**Kick-off: horizontal ribbon mixer for cattle feed**

Dairy farmers with a few animals blend their own ration by shovel, and the minerals end up in one cow's share. We want a small horizontal ribbon mixer for them, and plan to build 300 a year.

**Work**
- Batches of 15 to 20 kg, dry or slightly damp, about 550 kg/m³, mixed within five minutes.
- It must start with a full trough after a power cut.
- It empties into the farm's own tub (40 litres, 600 x 400 x 200 mm high) standing on the floor. The user must be able to stop the flow at any point.
- Filling and cleaning opening at least 500 x 180 mm.

**Place**
- A dusty shed with a concrete floor, fixed down with M12 anchors. Cleaned with a brush, not a hose.
- Supply is a 230 V, 50 Hz single-phase socket of 16 A. The lines are weak, so 1 hp (0.75 kW) is the limit.
- It must pass an 800 mm doorway, be no longer than 1,000 mm, and have no part higher than 950 mm, because buckets are lifted over it.
- Four people carry it in: 130 kg at most.

**Safety**
- Opening the top must stop the motor. The motor must not restart by itself, either then or when power returns.
- Moving parts out of reach to ISO 13857.

**Repair**
- A village workshop must be able to take the rotor out with hand tools and without cutting a weld.

**Price**
- 900 US dollars ex works. Farmers compare it with a shovel, so anything that doesn't mix, empty or protect has to justify itself.

Processes and suppliers are open. Please come back with a layout, the load cases and a verdict on each point above.

## Design

Twenty kilograms at 550 kg/m³ is 36 litres. Ribbons need free space above the feed to fold it, and the bulkiest ingredient goes in first, so I want about twice that volume. A U-shaped trough 336 mm wide inside, 600 long and 452 deep holds 84 litres, and a full batch fills 43 per cent of it. The feed then stands about 48 mm above the shaft, with the ribbons breaking the surface. A shorter, fatter trough is the alternative, but with the drive beside it every millimetre of radius costs two of width. At 220 mm radius the machine would be about 810 wide and could no longer go through the doorway end first.

**Torque from a weak socket**

If the whole batch hung on one side at the ribbon's edge, it would ask 20 x 9.81 x 0.162 = 32 N m. I choose about 58 rpm, an edge speed of 1 m/s, which gives some 290 turns in five minutes. At that speed 750 W is 123 N m, or about 110 after losses in belt, gear and bearings. That is three times the hanging batch, and the margin is for damp feed and full starts. I design the rotor for 110 N m. The motor is a bought capacitor-start type with 2.2 times its rated torque at standstill.

From 1,440 rpm I need about 25:1. A gearmotor in line with the shaft is tidy, but the 770 mm that the shaft needs to pass both bearings plus 250 mm of motor body already passes 1,000 mm, and the price won't bear it. One belt stage would need a driven pulley almost 1.7 m across. Two belt stages fail on pull: the first belt carries 4.97 N m / 0.0335 m = 148 N, and the second would carry nearly five times that. So I take one V-belt, 67 to 315 mm (4.70:1), then one open gear pair, 12 to 63 teeth (5.25:1). Together they make 24.7:1 and 58.3 rpm.

The trough sets the gear's size. The countershaft runs along its left side, and module 5 puts it 187 mm from the main shaft, 7.5 mm clear of the shell. Module 4 would give 150 mm and run it through the wall. Twelve teeth would be undercut, so the pinion has a profile shift of +0.5 and the gear -0.5, which keeps the centre distance.

The gear sits at the near end and the belt at the far end, so each end of the 20 mm countershaft carries only one overhung wheel. The tooth force is 110 / 0.1575 / cos 20° = 743 N, acting 63 mm outside the bearing. That bends the shaft to 60 MPa at every turn. Doubled for the bearing's seat and set screw it is 120, under the 250 or so that C45 bears in reversed bending. The price is a long shaft with a sheet tunnel over it. The gear's lowest teeth hang 29 mm below the flats of its guard's floor, so the floor dips under them, 4 mm clear, and the guard's face comes down in front of the dip.

The motor can't go under the trough, where the tub stands. I hang it outside the stand on an upright plate, with 25 mm of slot each way and a jack screw to tension the belt. Between the motor's end and the sleeve on the belt cover 10 mm stay open, and the pulley turns 23 mm behind, where a slot that wide asks for 80. So a sheet shield, clamped under the two motor nuts next to the pulley, slides with the motor. It stands 2 mm off the sleeve and still overlaps it by 5 mm at either end of the slots.

**A rotor that comes out of a welded trough**

A rotor welded to its shaft could never leave a trough with welded ends. I make the shaft a plain 30 mm bar that slides through a 48.3 x 5 tube, with one M10 cross bolt driving the tube. With the shaft drawn forward, the rotor is 588 mm long between walls 600 apart, and lifts out once the lid and the left rim, held by three nuts, are off. The bolt sees 110 / 0.030 = 3,670 N at each side of the shaft, or 63 MPa on 58 mm².

Nine 20 mm spokes carry 25 x 8 strip. Outer ribbons of opposite hand push feed to the middle, inner ones send it back, and the end thrusts cancel. The outer ribbons clear the wall by 6 mm. If one spoke took the full torque at the ribbon's edge, it would see 679 N x 138 mm, or 119 MPa. A stall at 2.2 times that would pass the 235 MPa yield if nothing shared the load. The ribbon ties five spokes together and the belt should slip first, which needs testing. Before release the spokes must grow to 22 mm, which brings that stall to 197 MPa, and their welds be worked out for fatigue.

**Trough, outlet and top**

The shell is 2 mm mild steel and the end walls are 6 mm plate with welded flats. Cast-iron walls 12 mm thick would weigh 12 kg each against 7.9 for plate with its flats. Those 8 kg would take half of what the 130 kg limit leaves above an estimated 115, and the price would have to carry a pattern. Folded shelves on the end walls rest on the stand's beams, and the main bearings sit on top. The same M14 bolts hold all three, so the trough and its rotor share one seat.

The outlet is in the middle of the bottom, where the outer ribbons deliver. A hinged flap is cheaper, but it either holds or dumps. A curved gate sliding under the trough stops anywhere, clamped by a star knob, and leaves only a 3 mm recess.

A hinged lid would stand about 1.2 m high when open and could fall on hands. Mine slides out sideways under strips on the rims. A coded switch in the trough wall breaks the coil circuit of a starter with no-volt release.

**Making 300 a year**

Stand, rims and brackets are stock angle and flat, sawn square or mitred, drilled in jigs and, all but the left rim, welded. Sheet is laser-cut, then folded or rolled, which asks for one thickness per piece and holes clear of bends. Its cut edges come out square, so they are deburred by 0.2 to 0.5 mm before paint. Ribbons are rolled on edge; the inner one stretches about 11 per cent at its rim, which mild steel takes, since it breaks only at about 26. The shafts are bright bar with milled keyways. The large gear is sand-cast iron, since turning a 320 mm blank from solid wastes most of it, and its clamping pads run into the rim so that the rim feeds them as it freezes. Motor, bearings, pulleys, belt, starter, switch, knob and fasteners are bought.

The stand, rotor and trough are welded separately. The trough and rotor stay apart until the trough is painted and the rotor oiled. Then the trough goes on the stand, seals and main bearings go in loosely, the rotor is lowered in, and the shaft is pushed through and bolted. Countershaft and gears follow, with backlash set in the bearing slots, then the pulley's shield, the motor through it and the belt, starter, gate, lid, and last the guards.

**Verdicts**

- Batch of 15 to 20 kg: met, 43 per cent full at 20 kg. Mixing within five minutes: to be tested.
- Start with a full trough: to be tested, also at low voltage.
- Supply: met for power, 0.75 kW at 230 V single phase. The starting current has yet to be set against the 16 A fuse and the weak line, from the motor's data.
- Tub: met for room. The rail leaves 228 mm over its 200, the legs 694 over its 600, and the spout's mouth is at 295. Whether its 40 litres hold a heaped batch of 36 has to be tried with feed.
- Flow stopped at any point: met by the clamped gate, which laps the outlet by at least 14 mm all round when shut.
- Opening: met, 600 x 219 mm between left rim and open lid.
- M12 anchors: met, 14 mm holes in four feet.
- Dust: met for motor and starter, both bought to IP55. Brushing out: met, through the same opening.
- Doorway: met, 706 mm with the lid shut. Length: met, about 900 mm. Height: met, 850 mm at the lid's lip.
- Mass: about 115 kg by adding up the pieces; to be weighed.
- Opening stops the motor, no self-restart: met by switch and no-volt release. The lid isn't locked, and an empty rotor may run on for a second or two. Before release it needs a lock that lets go only once the rotor stands.
- ISO 13857: **missed** from below, and through the open lid while the rotor runs on. The ribbons pass 91 mm above the mouth of the open spout. An opening that size needs 850 mm of reach, and the height limit leaves 100 to spare; a grid fine enough to comply would choke. Before release, sheet must close the stand round spout and tub, with the gate's knob left outside, a window to watch the tub fill from there, and a tub door switched and locked like the lid. Their cost has to be worked out, and their weight must fit in the 15 kg still free. The gear's lowest teeth and the motor's pulley are shut in by guard and shield.
- Rotor out without cutting a weld: met with hand tools, 588 x 324 mm out of a trough of 600 x 336, and only screws and nuts to undo.
- Price: not costed, so the 900 dollars isn't shown; quotes for 300 a year must settle it. Belt and open gear, painted mild steel and stock sections serve it.

Two more points stay open. The oiled rotor and painted trough must be brushed dry after damp or salty feed; the buyer has to say whether farmers will, or the rotor needs a coating. The lid can wedge if pushed at a corner, and needs a handle in the middle of its lip. The model still lacks the 22 mm spokes, the lid's handle and lock, and the sheet round spout and tub with its window and locked door.

design.py (build123d, millimetres) builds the pieces and their assembly, and ends with product, the parts list, where each made piece names the folder of its shop programs. Its other words: bodies: what moves as one, the first standing still; joins: how the copies of a body hold; joints: a tree, each at 0 in the pose drawn; after: joints that move first; holds_by: the pair that keeps a setting, or hand, or load; stops: copies that meet at the end of a range; couples: gears, screws, belts and cables; cables: drawn only; order: each copy with the way it comes from, and how far; show: about six seconds of the product at work; comes_out: pulls right out; in_place: wound, tied or threaded where it sits; carries: the load of its use; yearly: how many are made in a year; spec: the ratings, loads, sizes and flows of such a product; turn: leaves its place by turning; tolerances: datums, sizes and fits that matter, by piece. Part 1 of 2:

FILE: design.py
"""Horizontal ribbon mixer for 15 to 20 kg of cattle feed: 0.75 kW, V-belt and one gear stage, 58 rpm."""
from math import acos, asin, atan2, cos, degrees, hypot, pi, radians, sin, sqrt, tan

from build123d import *


# Stand
ANGLE, LIGHT, ANGLE_T = 35, 30, 4  # legs and rim; rails and guard brackets
LEFT, RIGHT, END = -275, 168, 382  # outer faces of the legs
FOOT_L, FOOT_T, FOOT_HOLE, FOOT_HOLE_AT = 100, 5, 14, 26  # hole for an M12 anchor
FRONT_LEG, REAR_LEG = 365, 490
TIE_W, TIE_T, TIE_Z = 30, 5, 105
TIE_L, RAIL_L = RIGHT - LEFT - 2 * ANGLE_T, 2 * (END - ANGLE_T)
LOW_RAIL_Z, HIGH_RAIL_Z = TIE_Z + TIE_T, 258
CROSS = 40  # angle over the front legs
DECK_Z = FOOT_T + FRONT_LEG + ANGLE_T
BEAM, BEAM_T = 50, 5  # angles under the bearings
BEAM_Z = FOOT_T + REAR_LEG + BEAM_T
FRONT_BEAM, REAR_BEAM = (LEFT, 155), (-390, RIGHT)  # ends in x
POST_L, POST_X = BEAM_Z - BEAM_T - DECK_Z, 125
BEARING_Y = END + BEAM_T - BEAM / 2
CLEAR = {6: 6.6, 8: 9, 10: 11, 14: 15.5}  # clearance holes
LOOSE = 8  # for M6 between welded parts
WASHER = {6: (6.4, 12, 1.6), 8: (8.4, 16, 1.6), 10: (10.5, 20, 2), 14: (15, 28, 2.5)}  # ISO 7089
HEXAGON = {6: (10, 4, 5.2), 8: (13, 5.3, 6.8), 10: (16, 6.4, 8.4), 14: (21, 8.8, 12.8)}  # across flats, head, nut

# Pillow blocks UCP206 and UCP204
MAIN = dict(bore=30, height=42.9, length=165, width=48, base=17, bolts=121, bolt=14, slot=(21, 17), body=82, body_w=26, ring=42, ring_w=38.1, collar=22.2)
COUNTER = dict(bore=20, height=33.3, length=127, width=38, base=14, bolts=95, bolt=10, slot=(19, 13), body=63, body_w=20, ring=30, ring_w=31, collar=18.3)
COLLAR_SCREW = 4.5

# Trough
SHELF_W, SHELF_T, SHELF_DROP, SHELF_Y = 170, 5, 50, END + 3  # carries the trough under each main bearing
AXIS_Z = BEAM_Z + SHELF_T + MAIN["height"]
TROUGH_R, TROUGH_L, SIDE, SHELL_T, FLANGE = 168, 600, 284, 2, 28
SHELL_R, TOP_Z = TROUGH_R + SHELL_T, AXIS_Z + SIDE
WALL_T, SHAFT_HOLE = 6, 38  # 4 clear of the shaft all round, for the welded shelf's scatter
WALL_Y = TROUGH_L / 2 + WALL_T
RIB_W, RIB_T, RIB_L, RIB_LEAN = 25, 4, 220, 33
RIB_FOCUS, RIB_FROM, BRACE_FROM = 30, 25, 60  # the ribs fan out from a point above the shaft
SHELL_Y, HOOP_SIDE = WALL_Y + RIB_W, SIDE - 8
RIM_X, RIM_Y, RIM_Z = SHELL_R + ANGLE_T, SHELL_Y + ANGLE_T, TOP_Z + 10
RIM_STUDS, RIM_STUD_DROP = (-270, 0, 270), 13  # the side rim comes off to let the rotor out
SEAL_D, SEAL_T, SEAL_BORE, SEAL_PCD = 79, 8, 36, 64  # the cap floats on its screws, and the felt centres it
FELT_D, FELT_BORE, FELT_T, FELT_ROOM = 50, 29, 6, 5

# Lid: it guards the rotor, and its switch lies in the contactor's coil circuit
SHEET = 1.5  # lid and guards
LID_W, LID_L, LID_LIP, LID_PULL = 402, 2 * SHELL_Y - 3, 15, 644  # it runs below the rims' R5 root fillets; LID_PULL: its length outside the rim
GUIDE_W, GUIDE_T, GUIDE_L, GUIDE_X, GUIDE_Y = 16, 3, 290, -130, 314  # strips under the rims, clear of the fillets: they leave the lid 1.5 to lift
LID_TRAVEL = 250  # to its stop, with 94 still under the rims
STOP_T, STOP_W, STOP_X, STOP_NOSE = 2, 70, -162, 16  # a channel under the lid: its nose meets the trough's wall, its tail carries the magnet
STOP_SCREWS = [(-150, side * 22) for side in (-1, 1)]  # under the side rim
SWITCH_D, SWITCH_HOLE, SWITCH_L, MAGNET_L, SWITCH_DROP = 18, 18.5, 36, 14, 45  # M18 x 1 barrels

# Outlet: a slide curved to the trough; angles run from the bottom toward the left
OUTLET_ARC, OUTLET_L = 14, 140
GATE_T, GATE_W, GATE_ARC, GATE_PLAY, GATE_KNOB, GATE_TRAVEL, KNOB_SCREW = 5, 170, (-19, 35), 1, 29, 33, 10
SPACER_W, SPACER_T = 16, GATE_T + GATE_PLAY
TRAY_R, TRAY_T, TRAY_W, TRAY_ARC = SHELL_R + SPACER_T, 3, 188, (-28, 68)
WINDOW_W, WINDOW_ARC = 150, (-23, 16)  # open past the shut gate's tip: what the tip pushes falls down the spout
SLOT_ARC = (GATE_KNOB + 0.15, GATE_KNOB + GATE_TRAVEL - 0.15)  # its ends stop the knob's screw
SPOUT_T, SPOUT_Z, SPOUT_LEAN = 2, 295, 22  # over a 40 litre tub, 600 x 400 x 200, that slides in under the high rail
SPOUT_R, SPOUT_W = TRAY_R + TRAY_T, WINDOW_W + 4 * SPOUT_T
SPOUT_RIGHT, SPOUT_LEFT = (Vector(-SPOUT_R * sin(radians(a)), 0, AXIS_Z - SPOUT_R * cos(radians(a))) for a in WINDOW_ARC)
CHUTE_L = (SPOUT_RIGHT.Z - SPOUT_Z) / cos(radians(SPOUT_LEAN))

# Rotor: a weldment on a pipe, which lifts out once the shaft is drawn out of it
MAIN_Y, LEAD_IN = (-442, 385), 2
TUBE_D, TUBE_T, TUBE_L = 48.3, 5, 580
BUSH_D, BUSH_BORE, BUSH_Y, DRIVE_BUSH, TAIL_BUSH, BUSH_CHAMFER = 38, 30.3, 294, 72, 30, 1
CROSS_HOLE, CROSS_Y = 10.5, -240  # one M10 bolt drives the rotor, which fits one way round only
PITCH, RIBBON_W, RIBBON_T, SPOKE_D, SPOKE_HOLE, SPOKE = 268, 25, 8, 20, 20.25, (BUSH_D / 2, 160)
OUTER, INNER = dict(radius=149.5, past=5), dict(radius=95, past=7)  # past: degrees beyond the last spoke
SPOKES = [(k * PITCH / 4, Vector(1, 0, 0).rotate(Axis.Z, -90 * abs(k))) for k in range(-4, 5)]  # place and way, one at each quarter turn

# Gears
MODULE, PRESSURE, BACKLASH = 5, 20, 0.08
GEAR = dict(teeth=63, shift=-0.5, face=30, bore=30, hub=64, length=50, screw=8, screw_at=41)
GEAR_RIM, GEAR_WEB, GEAR_HOLES = 266, 10, (6, 168, 66)  # holes: count, circle, size
GEAR_PAD, GEAR_PAD_RUN, GEAR_PAD_AT = 20, 30, 110  # pads with holes to clamp it by and to pull it off; they run out into the rim, which feeds them
GEAR_CLAMPS = [place.position for place in PolarLocations(GEAR_PAD_AT, 3)]
PINION = dict(teeth=12, shift=0.5, face=34, bore=20, hub=42, length=52, screw=6, screw_at=43)
GEAR_Y, PINION_Y = -440, -442
DRAFT, CAST_FILLET, EDGE = 2, 4, 0.5
COUNTER_Z = BEAM_Z + COUNTER["height"]
COUNTER_X = -round(sqrt((MODULE * (GEAR["teeth"] + PINION["teeth"]) / 2) ** 2 - (AXIS_Z - COUNTER_Z) ** 2))
COUNTER_Y = (PINION_Y, 435)
KEY = {30: (8, 7, 40, 4, 3.3), 20: (6, 6, 32, 3.5, 2.8), 19: (6, 6, 32, 3.5, 2.8)}  # DIN 6885 A: width, height, length, depth in shaft and in hub
MAIN_KEY_Y, COUNTER_KEYS_Y, MOTOR_KEY_Y = -413, (-408, 414), -19

# Belt drive at the far end: stock pulleys with ISO 4183 SPZ grooves, hubs outward
LARGE = dict(datum=315, groove=38, bore=20, hub=48, length=34, screw=6, screw_at=26)
SMALL = dict(datum=67, groove=34, bore=19, hub=40, length=28, screw=6, screw_at=21)
PULLEY_RIM, PULLEY_WEB, PULLEY_HOLES = 285, 6, (6, 170, 70)
PULLEY_W, GROOVE_W, GROOVE_ABOVE, GROOVE_BELOW = 16, 8.5, 2, 9
BELT_Y, BELT_CENTRES, BELT_H, BELT_ANGLE = 402, 332.5, 8, 40  # XPZ 1312
COVER_R, COVER_LOW_R, COVER_FLAT, COVER_DROP, COVER_SEAM = 192, 55, 40, 72, 0.5
COVER_POST_D, COVER_POST_L, COVER_POST_TAP, COVER_POSTS, COVER_POST_Z = 14, 55, 15, (-374, -23), 475
BACK_T, BACK_GAP, BACK_HOLE, BACK_OPENING, BACK_Y = 2, 2, 28, 110, END + BEAM_T  # fixed plates close belt cover and gear guard from behind
SLEEVE_D, SLEEVE_T, SLEEVE_L = 120, 2, 16  # tube round the motor's nose, which leaves it room to slide
COVER_W, COVER_Y = COVER_POST_L - BACK_T - BACK_GAP, BACK_Y + COVER_POST_L
TUNNEL_X, TUNNEL_H, TUNNEL_L = -212, 60, 682  # over the countershaft, from bearing to bearing

# Motor, IEC 80 B3, on the outside of the stand, clear of the tub and its dust
MOTOR_H, MOTOR_A, MOTOR_B, MOTOR_C, MOTOR_K, MOTOR_SHAFT, MOTOR_FOOT, MOTOR_FEET = 80, 125, 100, 50, 10, (19, 40), 10, 155
PLATE_T, PLATE_W, PLATE_FLANGE, PLATE_TOP, TENSION = 4, 175, 25, 350, 50
PLATE_X, PLATE_Y, PLATE_Z = LEFT + ANGLE_T, 372, LOW_RAIL_Z + LIGHT
MOTOR_X, MOTOR_Y, MOTOR_GLAND = PLATE_X - MOTOR_H, 381, (0, -130, 100)
BELT_LEAN = degrees(asin((COUNTER_X - MOTOR_X) / BELT_CENTRES))
MOTOR_Z = COUNTER_Z - BELT_CENTRES * cos(radians(BELT_LEAN))
MOTOR_BOLTS = [(MOTOR_Y - MOTOR_C - y, MOTOR_Z + z * MOTOR_A / 2) for y in (0, MOTOR_B) for z in (-1, 1)]
LUG_W, LUG_T, LUG_L, JACK_L = 25, 10, 30, 70  # a jack screw pushes the motor down its slots
SHIELD_BORE, SHIELD_LAP, SHIELD_TAB, SHIELD_NOTCH = 66, 5, 11, (28, 92)  # slides with the motor and covers the sleeve's end; the notch passes the ribs of the motor's feet
SHIELD_Y = MOTOR_Y - MOTOR_C - SHIELD_TAB
MOTOR_NUTS = [(PLATE_X - MOTOR_FOOT - SHEET * (y > MOTOR_Y - MOTOR_B), y, z) for y, z in MOTOR_BOLTS]  # the two next to the pulley clamp the shield

# Starter, at hand height on the far end, in reach from both sides
STARTER, STARTER_AT, STARTER_SCREWS, STARTER_EAR, BUTTONS, GLANDS = (120, 90, 80), (50, 735), 112, 5, 56, 40
PANEL_W, PANEL_H, PANEL_T, PANEL_X, EARTH_AT = 170, 140, 3, -10, (-80, 55)  # the plate that carries it; places from the starter's middle

# Guard
GUARD_RIGHT, GUARD_LEFT, GUARD_R, GUARD_CORNER, GUARD_SLOPE = 168, -350, 178, 55, 28
GUARD_Y, GUARD_W, GUARD_RISE, GUARD_GAP = -451, 115, 174, 36  # the floor's flats lie GUARD_GAP above the lower ends of band and face
BRACKET_Y, BRACKET_L, BRACKET_SCREWS, BRACKET_SCREW_Z = -447, 135, (40, 95), 18
GUARD_PLAY, GUARD_LIFT = WASHER[6][2], 3  # packed with washers; the band's ends clear the brackets' R5 root fillets
GUARD_Z, CLINCH_HOLE = DECK_Z + ANGLE_T + GUARD_LIFT, 8.7  # for M6 self-clinching nuts
FLOOR_T, FLOOR_R, FLOOR_BEND, FLOOR_TURN = 2, 164, 4, 33  # shuts the underside, and dips 4 clear of the teeth
FLOOR_W, HUB_GAP, BACK_NOTCH = -BACK_Y - BACK_T - BACK_GAP - GUARD_Y, 4, (22, 12)  # the back's notches pass the clinch nuts
CROSS_L = RIGHT - GUARD_LEFT + GUARD_PLAY + ANGLE_T

# Bent sheet, as it runs: flat, (angle, inside radius), flat ...
SLOPE = radians(GUARD_SLOPE)
GUARD_TOP = (GUARD_RIGHT - GUARD_LEFT - GUARD_R * (1 + sin(SLOPE)) - GUARD_CORNER * (1 - sin(SLOPE))) / cos(SLOPE)
GUARD_FALL = GUARD_RISE + (GUARD_R - GUARD_CORNER) * cos(SLOPE) - GUARD_TOP * sin(SLOPE)
GUARD_RUN = [GUARD_RISE, (90 + GUARD_SLOPE, GUARD_R - SHEET), GUARD_TOP, (90 - GUARD_SLOPE, GUARD_CORNER - SHEET), GUARD_FALL]
COVER_RISE = BELT_CENTRES + COVER_DROP - COVER_LOW_R
COVER_SIDE = sqrt(COVER_RISE**2 + (COVER_FLAT / 2) ** 2 - (COVER_R - COVER_LOW_R) ** 2)
COVER_TURN = degrees(atan2(COVER_RISE, -COVER_FLAT / 2) - atan2(COVER_R - COVER_LOW_R, COVER_SIDE))
COVER_LOW = (COVER_TURN, COVER_LOW_R - SHEET)
COVER_RUN = [COVER_FLAT / 2, COVER_LOW, COVER_SIDE, (360 - 2 * COVER_TURN, COVER_R - SHEET), COVER_SIDE, COVER_LOW, COVER_FLAT / 2 - COVER_SEAM]
SHELL_RUN = [SIDE, (180, TROUGH_R), SIDE - 2 * SHELL_T, (-90, SHELL_T), FLANGE]
LID_RUN = [LID_W, (90, SHEET), LID_LIP]
SHELF_RUN = [SHELF_Y - WALL_Y - 2 * SHELF_T, (90, SHELF_T), SHELF_DROP]
STOP_RUN = [SWITCH_DROP + SWITCH_D - 2 * STOP_T, (90, STOP_T), TROUGH_R - LID_TRAVEL - STOP_X - 4 * STOP_T, (90, STOP_T), STOP_NOSE]
SPOUT_RUN = [SPOUT_RIGHT.X - SPOUT_LEFT.X, (90, SPOUT_T), WINDOW_W, (90, SPOUT_T), SPOUT_RIGHT.X - SPOUT_LEFT.X]
DIP, DIP_R = radians(FLOOR_TURN), FLOOR_BEND + FLOOR_R + FLOOR_T
DIP_SIDE = (GUARD_Z + GUARD_GAP - AXIS_Z + FLOOR_R + FLOOR_T - DIP_R * (1 - cos(DIP))) / sin(DIP)
DIP_X, DIP_EDGE = DIP_R * sin(DIP) + DIP_SIDE * cos(DIP), (-FLOOR_TURN, FLOOR_BEND)
FLOOR_RUN = [-GUARD_LEFT - SHEET - DIP_X, DIP_EDGE, DIP_SIDE, (2 * FLOOR_TURN, FLOOR_R), DIP_SIDE, DIP_EDGE, GUARD_RIGHT - SHEET - DIP_X]
PLATE_RUN = [PLATE_W, (90, PLATE_T), PLATE_FLANGE]
SHIELD_RUN = [BACK_Y - SLEEVE_L - BACK_GAP - SHIELD_Y - 2 * SHEET, (90, SHEET), MOTOR_H - MOTOR_FOOT + SLEEVE_D / 2 + SHIELD_LAP - 2 * SHEET]
TUNNEL_LEG = -TUNNEL_X - SHELL_R - 2 * SHEET
TUNNEL_REACH = SHELL_R - sqrt(SHELL_R**2 - (AXIS_Z - COUNTER_Z + TUNNEL_H / 2 - SHEET) ** 2)
TUNNEL_RUN = [TUNNEL_LEG, (90, SHEET), TUNNEL_H - 4 * SHEET, (90, SHEET), TUNNEL_LEG + TUNNEL_REACH]

X, Y, Z = Vector(1, 0, 0), Vector(0, 1, 0), Vector(0, 0, 1)
UP, DOWN = (Align.CENTER, Align.CENTER, Align.MIN), (Align.CENTER, Align.CENTER, Align.MAX)


def at(origin, x, z):
    return Plane(origin, x_dir=x, z_dir=z).location


def drill(d, places, along=Z, depth=60):
    """Holes through the piece that is being built."""
    with Locations(*[Plane(place, z_dir=along) for place in places]):
        Cylinder(d / 2, depth, mode=Mode.SUBTRACT)


def skin(t, run, inset):
    """The line of one face of a bent sheet: it starts along +x, and the metal lies to its left."""
    with BuildLine() as line:
        edge = Line((0, inset), (run[0], inset))
        for (angle, radius), flat in zip(run[1::2], run[2::2]):
            edge = JernArc(edge @ 1, edge % 1, radius + (t - inset if angle > 0 else inset), angle)
            edge = Line(edge @ 1, edge @ 1 + (edge % 1) * flat)
    return line.line, edge @ 1


def bent(t, run):
    (outer, a), (inner, b) = skin(t, run, 0), skin(t, run, t)
    with BuildSketch() as section:
        with BuildLine():
            add([outer, inner])
            Line((0, 0), (0, t))
            Line(a, b)
        make_face()
    return section.sketch


def enclosed(run):
    """The area within a band."""
    outer, end = skin(SHEET, run, 0)
    with BuildSketch() as area:
        with BuildLine():
            add(outer)
            Line(end, (0, 0))
        make_face()
    return area.sketch


def angle_bar(length, size=ANGLE, t=ANGLE_T, start=0):
    with BuildPart() as bar:
        with BuildSketch(Plane.XY.offset(start)):
            Rectangle(size, t, align=Align.MIN)
            Rectangle(t, size, align=Align.MIN)
        extrude(amount=length)
    return bar.part


def flat_bar(width, t, length):
    with BuildPart() as bar:
        Box(width, t, length, align=UP)
    return bar.part


def ring(outside, bore, t):
    with BuildPart() as part:
        Cylinder(outside / 2, t, align=UP)
        Hole(bore / 2)
    return part.part


def rolled(radius, t, width, arc):
    """Plate rolled about z, from one angle to the other."""
    with BuildPart() as plate:
        with BuildSketch(Plane.XZ.rotated((0, 0, arc[0]))):
            with Locations((radius + t / 2, 0)):
                Rectangle(t, width)
        revolve(revolution_arc=arc[1] - arc[0])
    return plate.part


def ray(angle):
    return X.rotate(Axis.Z, angle)


# Stand


def make_front_leg():
    return angle_bar(FRONT_LEG)


def make_rear_leg():
    return angle_bar(REAR_LEG)


def make_rail():
    return angle_bar(RAIL_L, LIGHT)


def make_post():
    return angle_bar(POST_L)


def make_cross_member():
    return angle_bar(CROSS_L, CROSS)


def make_tie():
    return flat_bar(TIE_W, TIE_T, TIE_L)


def make_foot():
    with BuildPart() as foot:
        add(flat_bar(ANGLE, FOOT_T, FOOT_L))
        drill(FOOT_HOLE, [(0, 0, FOOT_L - FOOT_HOLE_AT)], Y)
    return foot.part


def block_bolts(block, x=0):
    return [x - block["bolts"] / 2, x + block["bolts"] / 2]


def beam(ends, way):
    """Lies along z, which is the stand's x at the front and its -x at the rear."""
    with BuildPart() as part:
        add(angle_bar(ends[1] - ends[0], BEAM, BEAM_T, min(way * x for x in ends)))
        for block, centre in ((MAIN, 0), (COUNTER, COUNTER_X)):
            drill(CLEAR[block["bolt"]], [(0, BEAM / 2, way * x) for x in block_bolts(block, centre)], X)
    return part.part


def make_front_beam():
    return beam(FRONT_BEAM, 1)


def make_rear_beam():
    return beam(REAR_BEAM, -1)


def make_guard_bracket():
    with BuildPart() as bracket:
        add(angle_bar(BRACKET_L, LIGHT))
        drill(LOOSE, [(0, BRACKET_SCREW_Z, z) for z in BRACKET_SCREWS], X)
    return bracket.part


def make_motor_plate():
    with BuildPart() as plate:
        extrude(bent(PLATE_T, PLATE_RUN), PLATE_TOP - PLATE_Z, Z)
        with BuildSketch(Plane.XZ):
            with Locations(*[(PLATE_Y - y, z - PLATE_Z) for y, z in MOTOR_BOLTS]):
                SlotCenterToCenter(TENSION, CLEAR[8], rotation=90)
        extrude(amount=-PLATE_T, mode=Mode.SUBTRACT)
    return plate.part


def make_jack_lug():
    with BuildPart() as lug:
        add(flat_bar(LUG_W, LUG_T, LUG_L))
        drill(8, [(0, 0, LUG_L / 2)], Y)  # M8
    return lug.part


def make_cover_post():
    with BuildPart() as post:
        Cylinder(COVER_POST_D / 2, COVER_POST_L, align=DOWN)
        Hole(6 / 2, COVER_POST_TAP)  # M6
        Hole(5 / 2, COVER_POST_TAP + 4)
    return post.part


# Trough


RIM_HOLES = [(RIM_STUD_DROP, 0, z) for z in RIM_STUDS]


def make_shell():
    with BuildPart() as shell:
        extrude(bent(SHELL_T, SHELL_RUN), SHELL_Y, both=True)
        with Locations((SIDE, SHELL_R)):  # outlet
            add(rolled(TROUGH_R - SHELL_T, 3 * SHELL_T, OUTLET_L, (-OUTLET_ARC, OUTLET_ARC)), mode=Mode.SUBTRACT)
        drill(6, RIM_HOLES, Y)
        drill(SWITCH_HOLE, [(SWITCH_DROP, 0, 0)], Y)
    return shell.part


SEAL_HOLES = [place.position for place in PolarLocations(SEAL_PCD / 2, 4, 45)]


def make_end_wall():
    with BuildPart() as wall:
        with BuildSketch():
            Circle(TROUGH_R)
            Rectangle(2 * TROUGH_R, SIDE, align=(Align.CENTER, Align.MIN))
            Circle(SHAFT_HOLE / 2, mode=Mode.SUBTRACT)
        extrude(amount=WALL_T)
        drill(6, SEAL_HOLES)  # M6
    return wall.part


def make_hoop():
    with BuildPart() as hoop:
        extrude(bent(RIB_T, [HOOP_SIDE, (180, TROUGH_R - RIB_T), HOOP_SIDE]), RIB_W / 2, both=True)
    return hoop.part


def make_rib():
    return flat_bar(RIB_W, RIB_T, RIB_L)


def make_shelf():
    with BuildPart() as shelf:
        extrude(bent(SHELF_T, SHELF_RUN), SHELF_W / 2, both=True)
        drill(CLEAR[MAIN["bolt"]], [(SHELF_Y - BEARING_Y, 0, z) for z in block_bolts(MAIN)], Y)
    return shelf.part


def rim(length, start, end):
    """An angle with its ends mitred by so many degrees across the flange that lies along y."""
    with BuildPart() as part:
        add(angle_bar(length))
        for z, mitre, way in ((0, start, 1), (length, end, -1)):
            if mitre:
                split(bisect_by=Plane((0, 0, z), z_dir=(0, -sin(radians(mitre)), way * cos(radians(mitre)))))
    return part.part


def make_front_rim():
    return rim(2 * RIM_X, 45, 0)


def make_rear_rim():
    return rim(2 * RIM_X, 0, 45)

SIDE_RIM_HOLES = [(RIM_Z - TOP_Z + RIM_STUD_DROP, 0, RIM_Y + y) for y in RIM_STUDS]


def make_side_rim():
    with BuildPart() as part:
        add(rim(2 * RIM_Y, 45, 45))
        drill(CLEAR[6], SIDE_RIM_HOLES, Y)
    return part.part


def make_lid():
    with BuildPart() as lid:
        extrude(bent(SHEET, LID_RUN), LID_L / 2, both=True)
        with Locations(*[(SHELL_R + RIM_X, 0, side * LID_L / 2) for side in (-1, 1)]):
            Box(LID_W, 4 * LID_LIP, LID_L - LID_PULL, align=(Align.MIN, Align.CENTER, Align.CENTER), mode=Mode.SUBTRACT)
        fillet(lid.edges().filter_by(Axis.X).group_by(Axis.Y)[-1] + lid.edges().filter_by(Axis.Y).group_by(Axis.X)[0], 3)
        drill(CLEAR[6], [(SHELL_R + x, 0, y) for x, y in STOP_SCREWS], Y)
    return lid.part


def make_lid_guide():
    return flat_bar(GUIDE_W, GUIDE_T, GUIDE_L)


def make_lid_stop():
    with BuildPart() as stop:
        extrude(bent(STOP_T, STOP_RUN), STOP_W / 2, both=True)
        drill(SWITCH_HOLE, [(SWITCH_D, 0, 0)], Y)
        drill(CLINCH_HOLE, [(SWITCH_D + SWITCH_DROP, x - STOP_X, y) for x, y in STOP_SCREWS], X, 4 * STOP_T)
    return stop.part

STARTER_HOLES = [(0, side * STARTER_SCREWS / 2, 0) for side in (-1, 1)]


def make_starter_plate():
    with BuildPart() as plate:
        with BuildSketch():
            with Locations((PANEL_X, 0)):
                RectangleRounded(PANEL_W, PANEL_H, 5)
        extrude(amount=PANEL_T)
        drill(CLINCH_HOLE, STARTER_HOLES)
        drill(6, [EARTH_AT])  # the earth stud's seat, kept bare of paint
    return plate.part


def make_seal_cap():
    with BuildPart() as cap:
        add(ring(SEAL_D, SEAL_BORE, SEAL_T))
        Cylinder(FELT_D / 2, FELT_ROOM, align=UP, mode=Mode.SUBTRACT)
        drill(LOOSE, SEAL_HOLES)
    return cap.part


def make_felt_ring():
    return ring(FELT_D, FELT_BORE, FELT_T)


def make_tunnel():
    with BuildPart() as tunnel:
        extrude(bent(SHEET, TUNNEL_RUN), TUNNEL_L / 2, both=True)
    return tunnel.part


def make_gate_spacer():
    return rolled(SHELL_R, SPACER_T, SPACER_W, TRAY_ARC)


def make_gate_tray():
    with BuildPart() as tray:
        add(rolled(TRAY_R, TRAY_T, TRAY_W, TRAY_ARC))
        for width, arc in ((WINDOW_W, WINDOW_ARC), (CLEAR[8], SLOT_ARC)):
            add(rolled(TRAY_R - TRAY_T, 3 * TRAY_T, width, arc), mode=Mode.SUBTRACT)
        for angle in SLOT_ARC:
            drill(CLEAR[8], [ray(angle) * TRAY_R], ray(angle))
    return tray.part


def make_gate():
    with BuildPart() as gate:
        add(rolled(TRAY_R - GATE_T, GATE_T, GATE_W, GATE_ARC))
        drill(8, [ray(GATE_KNOB) * TRAY_R], ray(GATE_KNOB))  # M8
    return gate.part


def make_spout():
    """An upright channel whose cheeks fit the tray; the chute closes it at x = 0."""
    reach, back, top = SPOUT_RUN[0], SPOUT_LEFT.Z - SPOUT_Z, SPOUT_RIGHT.Z - SPOUT_Z
    with BuildPart() as spout:
        extrude(bent(SPOUT_T, SPOUT_RUN), top, Z)
        with BuildSketch(Plane.XZ):
            Polygon((0, top), (top * tan(radians(SPOUT_LEAN)), 0), (reach + 2 * SPOUT_T, 0), (reach + 2 * SPOUT_T, back), (reach, back), align=None)
            with Locations((SPOUT_RIGHT.X, AXIS_Z - SPOUT_Z)):
                Circle(SPOUT_R, mode=Mode.SUBTRACT)
        extrude(amount=SPOUT_W, both=True, mode=Mode.INTERSECT)
    return spout.part


def make_chute():
    with BuildPart() as chute:
        Box(SPOUT_W, CHUTE_L, SPOUT_T, align=(Align.CENTER, Align.MAX, Align.MIN))
    return chute.part


# Rotor and drive: each round piece lies along z, with its key toward +x


def key_seat(d, z):
    """Cuts a keyway into the shaft that is being built."""
    width, _, length, depth, _ = KEY[d]
    with BuildSketch(Plane((d / 2 - depth, 0, z), x_dir=Z, z_dir=X)) as slot:
        SlotOverall(length, width)
    extrude(slot.sketch, d, mode=Mode.SUBTRACT)


def hub_bore(wheel, both_ends=True):
    """Cuts the chamfered bore, its keyway and the set screw's thread into the wheel that is being built."""
    radius, (width, *_, depth) = wheel["bore"] / 2, KEY[wheel["bore"]]
    with Locations(Plane.XY.offset(wheel["length"]), *[Plane.XY.reverse()] * both_ends):
        CounterSinkHole(radius, radius + EDGE, wheel["length"], 90)
    Box(radius + depth, width, wheel["length"], align=(Align.MIN, Align.CENTER, Align.MIN), mode=Mode.SUBTRACT)
    drill(wheel["screw"], [(wheel["hub"] / 2, 0, wheel["screw_at"])], X, wheel["hub"])


def bright_bar(d, ends):
    with BuildPart() as bar:
        with Locations((0, 0, ends[0])):
            Cylinder(d / 2, ends[1] - ends[0], align=UP)
        chamfer(bar.edges().filter_by(GeomType.CIRCLE), LEAD_IN)
    return bar.part


def make_main_shaft():
    with BuildPart() as shaft:
        add(bright_bar(MAIN["bore"], MAIN_Y))
        key_seat(MAIN["bore"], MAIN_KEY_Y)
        drill(CROSS_HOLE, [(0, 0, CROSS_Y)], X)
    return shaft.part


def make_countershaft():
    with BuildPart() as shaft:
        add(bright_bar(COUNTER["bore"], COUNTER_Y))
        for y in COUNTER_KEYS_Y:
            key_seat(COUNTER["bore"], y)
    return shaft.part


def make_rotor_tube():
    with BuildPart() as tube:
        Cylinder(TUBE_D / 2, TUBE_L)
        Hole(TUBE_D / 2 - TUBE_T)
        for y, way in SPOKES:
            drill(SPOKE_HOLE, [way * TUBE_D / 2 + Z * y], way, TUBE_D / 2)
        drill(CROSS_HOLE, [(0, 0, CROSS_Y)], X)
    return tube.part


def bush(length):
    with BuildPart() as part:
        Cylinder(BUSH_D / 2, length, align=UP)
        with Locations(Plane.XY.reverse()):
            CounterSinkHole(BUSH_BORE / 2, BUSH_BORE / 2 + BUSH_CHAMFER, length, 90)
    return part.part


def make_drive_bush():
    with BuildPart() as part:
        add(bush(DRIVE_BUSH))
        drill(CROSS_HOLE, [(0, 0, BUSH_Y + CROSS_Y)], X)
    return part.part


def make_tail_bush():
    return bush(TAIL_BUSH)


def make_spoke():
    with BuildPart() as spoke:
        with Locations((0, 0, SPOKE[0])):
            Cylinder(SPOKE_D / 2, SPOKE[1] - SPOKE[0], align=UP)
    return spoke.part


def ribbon(size, hand):
    """One turn of strip on edge, from +x; hand is 1 for right, -1 for left."""
    with BuildPart() as part:
        with BuildLine():
            Helix(PITCH, PITCH * (1 + size["past"] / 180), size["radius"], lefthand=hand < 0)
        with BuildSketch(Plane.XZ):
            with Locations((size["radius"], 0)):
                Rectangle(RIBBON_W, RIBBON_T)
        sweep(is_frenet=True)
    return part.part


def make_outer_ribbon_right():
    return ribbon(OUTER, 1)


def make_outer_ribbon_left():
    return ribbon(OUTER, -1)


def make_inner_ribbon_right():
    return ribbon(INNER, 1)


def make_inner_ribbon_left():
    return ribbon(INNER, -1)


def tip_radius(wheel):
    return MODULE * (wheel["teeth"] / 2 + 1 + wheel["shift"])


def toothed(wheel):
    """Involute teeth, the first on +x."""
    count, alpha = wheel["teeth"], radians(PRESSURE)
    tip, base = tip_radius(wheel), MODULE * count / 2 * cos(alpha)
    root = tip - 2.25 * MODULE
    half = (pi / 2 + 2 * wheel["shift"] * tan(alpha) - BACKLASH / MODULE) / count + tan(alpha) - alpha
    low = max(root, base)
    flank = [(r, half - tan(acos(base / r)) + acos(base / r)) for r in (low + (tip - low) * (k / 6) ** 1.5 for k in range(7))]
    with BuildSketch() as outline:
        Circle(root)
        with BuildSketch(mode=Mode.PRIVATE) as tooth:
            with BuildLine():
                left, right = (Spline([(r * cos(a), side * r * sin(a)) for r, a in flank]) for side in (1, -1))
                ThreePointArc(left @ 1, (tip, 0), right @ 1)
                Polyline(left @ 0, (0, 0), right @ 0)
            make_face()
        with PolarLocations(0, count):
            add(tooth.sketch)
        fillet([v for v in outline.vertices() if hypot(v.X, v.Y) < root + 0.01], 0.3 * MODULE)
    return outline.sketch


def gear_casting(stock):
    """Rim, web and hub as cast, with draft from the web; stock is for machining the back."""
    lean, low, high = tan(radians(DRAFT)), (GEAR["face"] - GEAR_WEB) / 2, (GEAR["face"] + GEAR_WEB) / 2
    outside, inner, boss, face, end = tip_radius(GEAR) + 1, GEAR_RIM / 2, GEAR["hub"] / 2, GEAR["face"] + stock, GEAR["length"] + stock
    count, circle, size = GEAR_HOLES
    with BuildPart() as casting:
        with BuildSketch(Plane.XZ) as section:
            Polygon((0, 0), (boss - low * lean, 0), (boss, low), (inner, low), (inner + low * lean, 0), (outside, 0), (outside, face),
                    (inner + (face - high) * lean, face), (inner, high), (boss, high), (boss - (end - high) * lean, end), (0, end), align=None)
            fillet([v for v in section.vertices() if low - 0.1 < v.Y < high + 0.1], CAST_FILLET)
        revolve()
        with BuildSketch(Plane.XY.offset(GEAR["face"] / 2)) as windows:
            with PolarLocations(circle / 2, count, 180 / count):
                Circle(size / 2)
        extrude(windows.sketch, GEAR_WEB, both=True, taper=-DRAFT, mode=Mode.SUBTRACT)
        with BuildSketch(Plane.XY.offset(low)) as pads:
            with PolarLocations(GEAR_PAD_AT + GEAR_PAD_RUN / 2, len(GEAR_CLAMPS)):
                SlotCenterToCenter(GEAR_PAD_RUN, GEAR_PAD)
        extrude(pads.sketch, -low, taper=DRAFT)
        fillet([e for e in casting.edges(Select.NEW) if e.center().Z > 1], CAST_FILLET)
    return casting.part


def make_gear():
    with BuildPart() as gear:
        add(gear_casting(0))
        extrude(toothed(GEAR), GEAR["length"], Z, mode=Mode.INTERSECT)
        drill(CLEAR[6], GEAR_CLAMPS)
        hub_bore(GEAR, both_ends=False)
    return gear.part


def make_pinion():
    with BuildPart() as pinion:
        extrude(toothed(PINION), PINION["face"], Z)
        Cylinder(PINION["hub"] / 2, PINION["length"], align=UP)
        hub_bore(PINION)
    return pinion.part


# Guards


def make_guard_band():
    with BuildPart() as band:
        extrude(bent(SHEET, GUARD_RUN), GUARD_W, Z)
        drill(CLINCH_HOLE, [(BRACKET_SCREW_Z - ANGLE_T - GUARD_LIFT, 0, GUARD_Y + GUARD_W - BRACKET_Y - y) for y in BRACKET_SCREWS], Y, 3 * (GUARD_RIGHT - GUARD_LEFT))
    return band.part


def make_guard_face():
    with BuildPart() as face:
        extrude(enclosed(GUARD_RUN), SHEET, Z)
    return face.part


def make_guard_floor():
    with BuildPart() as floor:
        extrude(bent(FLOOR_T, FLOOR_RUN), FLOOR_W, Z)
    return floor.part


def make_guard_back():
    width, edge = GUARD_RIGHT - GUARD_LEFT, SHEET + BACK_GAP
    with BuildPart() as back:
        with BuildSketch():
            offset(enclosed(GUARD_RUN), -edge, Kind.INTERSECTION)
            Rectangle(BACK_NOTCH[0], width, align=Align.MIN, mode=Mode.SUBTRACT)
            with Locations((-GUARD_LIFT, BACK_NOTCH[1])):
                Rectangle(GUARD_GAP, width - 2 * BACK_NOTCH[1], align=Align.MIN)
            for wheel, x, z in ((GEAR, 0, AXIS_Z), (PINION, COUNTER_X, COUNTER_Z)):
                with Locations((z - GUARD_Z, GUARD_RIGHT - x)):
                    Circle(wheel["hub"] / 2 + HUB_GAP, mode=Mode.SUBTRACT)
        extrude(amount=BACK_T)
    return back.part


COVER_AT = at((MOTOR_X, 0, MOTOR_Z), X, -Y) * Rot(0, 0, -BELT_LEAN) * Pos(0, -COVER_DROP)
COVER_HOLES = [(COVER_AT.inverse() * Pos(x, 0, COVER_POST_Z)).position for x in COVER_POSTS]


def make_cover_back():
    with BuildPart() as back:
        with BuildSketch():
            add(enclosed(COVER_RUN))
            with Locations((0, COVER_DROP + BELT_CENTRES)):
                Circle(BACK_HOLE / 2, mode=Mode.SUBTRACT)
            with Locations((0, COVER_DROP)):
                Circle(BACK_OPENING / 2, mode=Mode.SUBTRACT)
            with Locations(*COVER_HOLES):
                Circle(COVER_POST_D / 2 + 4, mode=Mode.SUBTRACT)
        extrude(amount=BACK_T)
    return back.part


def make_cover_sleeve():
    return ring(SLEEVE_D, SLEEVE_D - 2 * SLEEVE_T, SLEEVE_L)


def make_motor_shield():
    with BuildPart() as shield:
        extrude(bent(SHEET, SHIELD_RUN), SLEEVE_D / 2 + TENSION / 2 + SHIELD_LAP, both=True)
        Box(SHIELD_NOTCH[0], 4 * SHEET, SHIELD_NOTCH[1], align=(Align.MIN, Align.CENTER, Align.CENTER), mode=Mode.SUBTRACT)
        drill(CLEAR[8], [(SHIELD_TAB, 0, side * MOTOR_A / 2) for side in (-1, 1)], Y)
        drill(SHIELD_BORE, [(SHIELD_RUN[0], MOTOR_H - MOTOR_FOOT, 0)], X)
    return shield.part


def make_cover_band():
    with BuildPart() as band:
        extrude(bent(SHEET, COVER_RUN), COVER_W, Z)
    return band.part


def make_cover_face():
    with BuildPart() as face:
        extrude(enclosed(COVER_RUN), SHEET, Z)
        drill(LOOSE, COVER_HOLES)
    return face.part


# Bought parts


def make_bolt(d, length):
    with BuildPart() as bolt:
        with BuildSketch():
            RegularPolygon(HEXAGON[d][0] / 2, 6, major_radius=False)
        extrude(amount=HEXAGON[d][1])
        Cylinder(d / 2, length, align=DOWN)
    return bolt.part


def make_button_screw():
    with BuildPart() as screw:
        Cone(10.5 / 2, 3, 3.3, align=UP)
        Cylinder(6 / 2, 10, align=DOWN)
        with BuildSketch(Plane.XY.offset(3.3)):
            RegularPolygon(4 / 2, 6, major_radius=False)
        extrude(amount=-2, mode=Mode.SUBTRACT)
    return screw.part


def make_nut(d):
    flats, _, height = HEXAGON[d]
    with BuildPart() as nut:
        with BuildSketch():
            RegularPolygon(flats / 2, 6, major_radius=False)
        extrude(amount=height)
        Cylinder(0.47 * flats, height + 0.3 * d, align=UP)
        Hole(d / 2)
    return nut.part


def make_washer(d):
    bore, outside, t = WASHER[d]
    return ring(outside, bore, t)


def make_set_screw(d, length):
    with BuildPart() as screw:
        Cylinder(d / 2, length, align=DOWN)
        with BuildSketch():
            RegularPolygon(d / 4, 6, major_radius=False)
        extrude(amount=-0.4 * d, mode=Mode.SUBTRACT)
    return screw.part


def make_clinch_nut():
    with BuildPart() as nut:
        Cylinder(11 / 2, 4, align=UP)
        Cylinder(8.7 / 2, 0.9, align=DOWN)
        Hole(6 / 2)
    return nut.part


def make_stud():
    with BuildPart() as stud:
        Cylinder(6 / 2, 16, align=UP)
    return stud.part


def make_gate_knob():
    with BuildPart() as knob:
        with BuildSketch(Plane.XY.offset(18)):
            Circle(20)
            with PolarLocations(24, 7):
                Circle(7, mode=Mode.SUBTRACT)
        extrude(amount=12)
        Cylinder(8, 18, align=UP)
        Cylinder(8 / 2, KNOB_SCREW, align=DOWN)
    return knob.part


def make_key(d):
    width, height, length, *_ = KEY[d]
    with BuildPart() as key:
        with BuildSketch(Plane((0, 0, 0), x_dir=Z, z_dir=X)):
            SlotOverall(length, width)
        extrude(amount=height)
    return key.part


def make_pillow_block(block):
    with BuildPart() as housing:
        with Locations((-block["height"], 0, 0)):
            Box(block["base"], block["length"], block["width"], align=(Align.MIN, Align.CENTER, Align.CENTER))
            Box(block["height"], block["body"], block["body_w"], align=(Align.MIN, Align.CENTER, Align.CENTER))
        Cylinder(block["body"] / 2, block["body_w"])
        with Locations(Plane.YZ.offset(block["body"] / 2)):  # grease nipple
            Cylinder(3, 20)
        Hole(block["ring"] / 2 + 0.05)
        with BuildSketch(Plane.YZ):
            with GridLocations(block["bolts"], 0, 2, 1):
                SlotOverall(*block["slot"])
        extrude(amount=-block["height"], mode=Mode.SUBTRACT)
    return housing.part


def make_bearing_ring(block):
    with BuildPart() as inner:
        with Locations((0, 0, block["collar"] - block["ring_w"])):
            add(ring(block["ring"], block["bore"], block["ring_w"]))
        drill(6, [(block["ring"] / 2, 0, block["collar"] - COLLAR_SCREW)], X, block["ring"])
    return inner.part


def vee(datum, above, below, angle):
    """Corners (radius, z) of a groove or belt whose middle lies at z = PULLEY_W / 2."""
    half = [(datum / 2 + h, GROOVE_W / 2 + h * tan(radians(angle / 2))) for h in (above, -below)]
    return [(r, PULLEY_W / 2 - w) for r, w in half] + [(r, PULLEY_W / 2 + w) for r, w in half[::-1]]

def make_pulley(size):
    with BuildPart() as pulley:
        Cylinder(size["datum"] / 2 + GROOVE_ABOVE, PULLEY_W, align=UP)
        if size is LARGE:
            with Locations((0, 0, PULLEY_W / 2 - PULLEY_WEB / 2), (0, 0, 1.5 * PULLEY_W + PULLEY_WEB / 2)):
                Cylinder(PULLEY_RIM / 2, PULLEY_W, align=DOWN, mode=Mode.SUBTRACT)
            drill(PULLEY_HOLES[2], [place.position for place in PolarLocations(PULLEY_HOLES[1] / 2, PULLEY_HOLES[0])])
        Cylinder(size["hub"] / 2, size["length"], align=UP)
        with BuildSketch(Plane.XZ):
            Polygon(*vee(size["datum"], GROOVE_ABOVE + 1, GROOVE_BELOW, size["groove"]), align=None)
        revolve(mode=Mode.SUBTRACT)
        hub_bore(size)
    return pulley.part


def make_belt():
    big, small = LARGE["datum"] / 2, SMALL["datum"] / 2
    lean = degrees(asin((big - small) / BELT_CENTRES))
    span = BELT_CENTRES * cos(radians(lean))
    with BuildPart() as belt:
        with BuildLine():
            edge = CenterArc((0, 0), big, 0, 90 + lean)
            for radius, turn in ((small, 180 - 2 * lean), (big, 90 + lean)):
                edge = Line(edge @ 1, edge @ 1 + (edge % 1) * span)
                edge = JernArc(edge @ 1, edge % 1, radius, turn)
        with BuildSketch(Plane.XZ):
            Polygon(*vee(LARGE["datum"], GROOVE_ABOVE, BELT_H - GROOVE_ABOVE, BELT_ANGLE), align=None)
        sweep()
    return belt.part


def make_motor():
    """Stands on its feet, the shaft's shoulder at the origin and the shaft along +y."""
    with BuildPart() as motor:
        with BuildSketch():
            Polygon((0, -2), (28, -2), (32, -14), (60, -20), (65, -30), (65, -180), (77, -180), (77, -235), (62, -250), (0, -250), align=None)
        revolve(axis=Axis.Y)
        with BuildSketch(Plane.XZ.offset(32)):  # fins
            with PolarLocations(70, 15, -15, 210, endpoint=True):
                Rectangle(16, 3)
        extrude(amount=148)
        with Locations((0, -MOTOR_C - MOTOR_B / 2, -MOTOR_H)):
            with GridLocations(MOTOR_FEET - 50, 0, 2, 1):
                Box(50, MOTOR_B + 26, MOTOR_FOOT, align=UP)
            with GridLocations(70, 0, 2, 1):
                Box(14, MOTOR_B + 26, 35, align=UP)
            with GridLocations(MOTOR_A, MOTOR_B, 2, 2):
                Cylinder(MOTOR_K / 2, MOTOR_FOOT, align=UP, mode=Mode.SUBTRACT)
        with Locations((0, MOTOR_GLAND[1], 55)):  # terminal box, with the capacitors inside
            Box(90, 90, 65, align=(Align.CENTER, Align.MIN, Align.MIN))
        drill(16, [MOTOR_GLAND], Y, 20)
        drill(MOTOR_SHAFT[0] + 1.1, [(0, 0, 0)], Y, 60)
    return motor.part


def make_motor_shaft():
    d, length = MOTOR_SHAFT
    with BuildPart() as shaft:
        Cylinder(d / 2, length, align=UP)
        Cylinder(d / 2 + 0.5, 29, align=DOWN)
        key_seat(d, length + MOTOR_KEY_Y)
    return shaft.part


GLAND_HOLES = [Vector(-STARTER[0] / 2, y * GLANDS / 2, (STARTER[2] + z * GLANDS) / 2) for z in (-1, 1) for y in (-1, 1)]


def make_starter():
    """Its back at z = 0, its glands toward -x."""
    with BuildPart() as starter:
        Box(*STARTER, align=UP)
        fillet(starter.edges().group_by(Axis.Z)[-1] + starter.edges().filter_by(Axis.Z), 5)
        Box(24, STARTER_SCREWS + 20, STARTER_EAR, align=UP)
        drill(CLEAR[6], STARTER_HOLES)
        drill(16, GLAND_HOLES, X, 20)
        with Locations((-BUTTONS / 2, 0, STARTER[2])):  # collar round the start button
            add(ring(29, 23, 8))
    return starter.part


def make_start_button():
    with BuildPart() as button:
        Cylinder(11, 7, align=UP)
        fillet(button.edges().sort_by(Axis.Z)[-1], 2)
    return button.part

def make_stop_button():
    with BuildPart() as button:
        Cylinder(11, 18, align=UP)
        with Locations((0, 0, 18)):
            Cylinder(20, 12, align=UP)
        fillet(button.edges().sort_by(Axis.Z)[-1], 8)
    return button.part


def make_barrel(length):
    """The lid's switch, or its magnet."""
    with BuildPart() as barrel:
        with BuildSketch():
            RegularPolygon(24 / 2, 6, major_radius=False)
        extrude(amount=2)
        Cylinder(SWITCH_D / 2, length, align=DOWN)
    return barrel.part


def make_switch_nut():
    with BuildPart() as nut:
        with BuildSketch():
            RegularPolygon(24 / 2, 6, major_radius=False)
        extrude(amount=4)
        Hole(SWITCH_D / 2)
    return nut.part


def make_gland():
    with BuildPart() as gland:
        with BuildSketch():
            RegularPolygon(19 / 2, 6, major_radius=False)
        extrude(amount=3.5)
        with BuildSketch(Plane.XZ):
            Polygon((0, -8), (8, -8), (8, 0), (7.6, 0), (7.6, 5.5), (10.6, 5.5), (10.6, 19), (7.6, 25), (0, 25), align=None)
        revolve()
        Hole(10 / 2)
    return gland.part


def make_ring_terminal():
    with BuildPart() as terminal:
        add(ring(12, 6.4, 1))
        with Locations((4, 0, 0)):
            Box(12, 5, 1, align=(Align.MIN, Align.CENTER, Align.MIN))
        with Locations((16, 0, 2.5)):
            Cylinder(2.5, 10, rotation=(0, 90, 0))
    return terminal.part


def make_plug():
    with BuildPart() as plug:
        Box(50, 45, 50, align=UP)
        fillet(plug.edges().filter_by(Axis.Y), 12)
        for x, z, d, length in ((0, 39.6, 8.7, 28.6), (-12.7, 11, 7.1, 20.6), (12.7, 11, 7.1, 20.6)):  # IS 1293, 16 A: earth, live, neutral
            with Locations(Plane((x, 22.5, z), z_dir=Y)):
                Cylinder(d / 2, length, align=UP)
    return plug.part


# Places
ENDS = (-1, 1)
TOOTH = 360 / PINION["teeth"]
TO_PINION = degrees(atan2(COUNTER_X, COUNTER_Z - AXIS_Z))
PINION_TURN = (TO_PINION * (1 + GEAR["teeth"] / PINION["teeth"]) + 180) % TOOTH - TOOTH / 2  # a gap faces the gear's tooth
ROTOR = at((0, 0, AXIS_Z), Z, Y)
LAYSHAFT = at((COUNTER_X, 0, COUNTER_Z), Z, Y) * Rot(0, 0, PINION_TURN)
MOTOR = at((MOTOR_X, MOTOR_Y, MOTOR_Z), Z, -X)
SPINDLE = at((MOTOR_X, MOTOR_Y, MOTOR_Z), Z, Y)
BACK = Rot(180, 0, 0)
GEAR_AT, PINION_AT = ROTOR * Pos(0, 0, GEAR_Y), LAYSHAFT * Pos(0, 0, PINION_Y)
LARGE_AT, SMALL_AT = LAYSHAFT * Pos(0, 0, BELT_Y - PULLEY_W / 2), SPINDLE * Pos(0, 0, BELT_Y - PULLEY_W / 2 - MOTOR_Y)
WALLS = [at((0, end * WALL_Y, AXIS_Z), -end * X, end * Y) for end in ENDS]  # outer face of each end wall, z outward
MAIN_AT, COUNTER_AT = ([shaft * Pos(0, 0, -BEARING_Y), shaft * Pos(0, 0, BEARING_Y) * BACK] for shaft in (ROTOR, LAYSHAFT))
MAIN_BOLTS, COUNTER_BOLTS = ([(x, end * BEARING_Y) for end in ENDS for x in block_bolts(*block)] for block in ((MAIN, 0), (COUNTER, COUNTER_X)))
MAIN_FOOT, COUNTER_FOOT, UNDER_BEAM = BEAM_Z + SHELF_T + MAIN["base"], BEAM_Z + COUNTER["base"], BEAM_Z - BEAM_T
GUARD_SCREWS = [at((x, BRACKET_Y + y, DECK_Z + BRACKET_SCREW_Z), Y, way * X) for x, way in ((GUARD_LEFT, -1), (GUARD_RIGHT, 1)) for y in BRACKET_SCREWS]
COVER_SCREWS = [at((x, COVER_Y, COVER_POST_Z), X, Y) for x in COVER_POSTS]
JACK = Pos(PLATE_X - MOTOR_FOOT / 2, MOTOR_Y - MOTOR_C - MOTOR_B / 2)
PANEL = at((STARTER_AT[0], SHELL_Y, STARTER_AT[1]), X, Y)
STARTER_PLACE = PANEL * Pos(0, 0, PANEL_T)
STARTER_GLANDS = [STARTER_PLACE * at(hole, Y, -X) for hole in GLAND_HOLES]
MOTOR_GLAND_AT = MOTOR * at(MOTOR_GLAND, X, -Y)
EARTH = STARTER_PLACE * Location(EARTH_AT, 180)
SWITCH, MAGNET = at((-TROUGH_R, 0, TOP_Z - SWITCH_DROP), Y, X), at((STOP_X, 0, TOP_Z - SWITCH_DROP), Y, -X)
OUTLET = at((0, 0, AXIS_Z), -Z, Y)
GATE_LOCK = OUTLET * at(ray(GATE_KNOB) * SPOUT_R, Z, ray(GATE_KNOB))
PLUG = Pos(-400, 400, 0)


def key_at(d, z):
    return Pos(d / 2 - KEY[d][3], 0, z)


def set_screw_at(wheel, length):
    """Its tip bears on the key."""
    _, height, _, depth, _ = KEY[wheel["bore"]]
    return at((wheel["bore"] / 2 - depth + height + length, 0, wheel["screw_at"]), Z, X)


def collar_screw_at(block):
    return at((block["bore"] / 2 + 6, 0, block["collar"] - COLLAR_SCREW), Z, X)


def ribbon_at(size, hand):
    """Lies against the outer side of the spokes, from the middle toward +z."""
    lead = PITCH / (2 * pi * (size["radius"] - RIBBON_W / 2))
    beside = RIBBON_T / 2 + SPOKE_D / 2 * hypot(1, lead) + 0.1
    return Pos(0, 0, beside - PITCH * size["past"] / 360) * Rot(0, 0, -hand * size["past"])


if __name__ == "__main__":
    front_leg, rear_leg, post, rail, tie, foot = make_front_leg(), make_rear_leg(), make_post(), make_rail(), make_tie(), make_foot()
    bracket, cover_post, wall, hoop, rib, shelf = make_guard_bracket(), make_cover_post(), make_end_wall(), make_hoop(), make_rib(), make_shelf()
    guide, spacer, felt, cap, spoke = make_lid_guide(), make_gate_spacer(), make_felt_ring(), make_seal_cap(), make_spoke()
    main_block, main_ring, counter_block, counter_ring = (make(block) for block in (MAIN, COUNTER) for make in (make_pillow_block, make_bearing_ring))
    screw, m8, m10, m14 = (make_bolt(*size) for size in ((6, 16), (8, 30), (10, 35), (14, 50)))
    button_screw, stud, switch_nut = make_button_screw(), make_stud(), make_switch_nut()
    nut, washer = ({d: make(d) for d in HEXAGON} for make in (make_nut, make_washer))
    collar_screw, hub_screw, key, clinch, gland = make_set_screw(6, 6), make_set_screw(6, 8), make_key(20), make_clinch_nut(), make_gland()
    assembly = Compound(children=[
        *[at((x, end * (END - ANGLE), FOOT_T / 2), -end * X, end * Y) * foot for end in ENDS for x in (LEFT + ANGLE / 2, RIGHT - ANGLE / 2)],  # Foot
        *[Location((x, -END, FOOT_T), turn) * front_leg for x, turn in ((LEFT, 0), (RIGHT, 90))],  # Front leg
        *[Location((x, END, FOOT_T), turn) * rear_leg for x, turn in ((LEFT, 270), (RIGHT, 180))],  # Rear leg
        *[at((LEFT + ANGLE_T, end * (RAIL_L - TIE_W) / 2, TIE_Z + TIE_T / 2), Y, X) * tie for end in ENDS],  # Tie
        at((LEFT + ANGLE_T, RAIL_L / 2, LOW_RAIL_Z), X, -Y) * rail,  # Rail-1
        at((RIGHT - ANGLE_T, RAIL_L / 2, HIGH_RAIL_Z), -X, -Y) * rail,  # Rail-2
        at((RIGHT - CROSS_L, ANGLE + ANGLE_T - END, DECK_Z), -Y, X) * make_cross_member(),  # Cross member-1
        *[Location((x, -END, DECK_Z), turn) * post for x, turn in ((LEFT, 0), (POST_X, 90))],  # Post
        at((0, -END - BEAM_T, BEAM_Z), -Z, X) * make_front_beam(),  # Front beam-1
        at((0, END + BEAM_T, BEAM_Z), -Z, -X) * make_rear_beam(),  # Rear beam-1
        at((GUARD_LEFT - GUARD_PLAY - ANGLE_T, BRACKET_Y + BRACKET_L, DECK_Z), X, -Y) * bracket,  # Guard bracket-1
        at((GUARD_RIGHT + GUARD_PLAY + ANGLE_T, BRACKET_Y, DECK_Z), -X, Y) * bracket,  # Guard bracket-2
        at((PLATE_X, PLATE_Y, PLATE_Z), -Y, Z) * make_motor_plate(),  # Motor plate-1
        JACK * at((-LUG_L / 2, 0, PLATE_TOP + LUG_T / 2), Y, X) * make_jack_lug(),  # Jack lug-1
        *[place * cover_post for place in COVER_SCREWS],  # Cover post
        at((GUARD_RIGHT, -BACK_Y, GUARD_Z), Z, -Y) * make_guard_back(),  # Guard back-1
        Pos(0, BACK_Y + BACK_T) * COVER_AT * make_cover_back(),  # Cover back-1
        at((MOTOR_X, BACK_Y, MOTOR_Z), X, -Y) * make_cover_sleeve(),  # Cover sleeve-1
        at((-SHELL_R, 0, TOP_Z), -Z, -Y) * make_shell(),  # Shell-1
        *[place * Pos(0, 0, -WALL_T) * wall for place in WALLS],  # End wall
        *[place * Location((-TROUGH_R, HOOP_SIDE, RIB_W / 2), -90) * hoop for place in WALLS],  # Hoop
        *[place * Location((0, RIB_FOCUS, RIB_W / 2), lean) * at((0, start, 0), Z, Y) * rib for place in WALLS for lean, start in ((0, RIB_FROM), (RIB_LEAN, BRACE_FROM), (-RIB_LEAN, BRACE_FROM))],  # Rib
        *[at((0, end * SHELF_Y, BEAM_Z + SHELF_T), -end * Y, end * X) * shelf for end in ENDS],  # Shelf
        at((-RIM_X, -RIM_Y, RIM_Z), -Z, X) * make_front_rim(),  # Front rim-1
        at((RIM_X, RIM_Y, RIM_Z), -Z, -X) * make_rear_rim(),  # Rear rim-1
        at((-RIM_X, RIM_Y, RIM_Z), -Z, -Y) * make_side_rim(),  # Side rim-1
        *[at((GUIDE_X, end * GUIDE_Y, RIM_Z - ANGLE_T - GUIDE_T / 2), Y, X) * guide for end in ENDS],  # Lid guide
        *[at((-TROUGH_R, y, TOP_Z - RIM_STUD_DROP), Z, -X) * stud for y in RIM_STUDS],  # Rim stud
        *[at((-RIM_X, y, TOP_Z - RIM_STUD_DROP), Z, -X) * nut[6] for y in RIM_STUDS],  # Rim nut
        at((-SHELL_R, 0, COUNTER_Z + TUNNEL_H / 2), -X, -Y) * make_tunnel(),  # Tunnel-1
        *[OUTLET * Pos(0, 0, end * ((GATE_W + SPACER_W) / 2 + GATE_PLAY)) * spacer for end in ENDS],  # Gate spacer
        OUTLET * make_gate_tray(),  # Gate tray-1
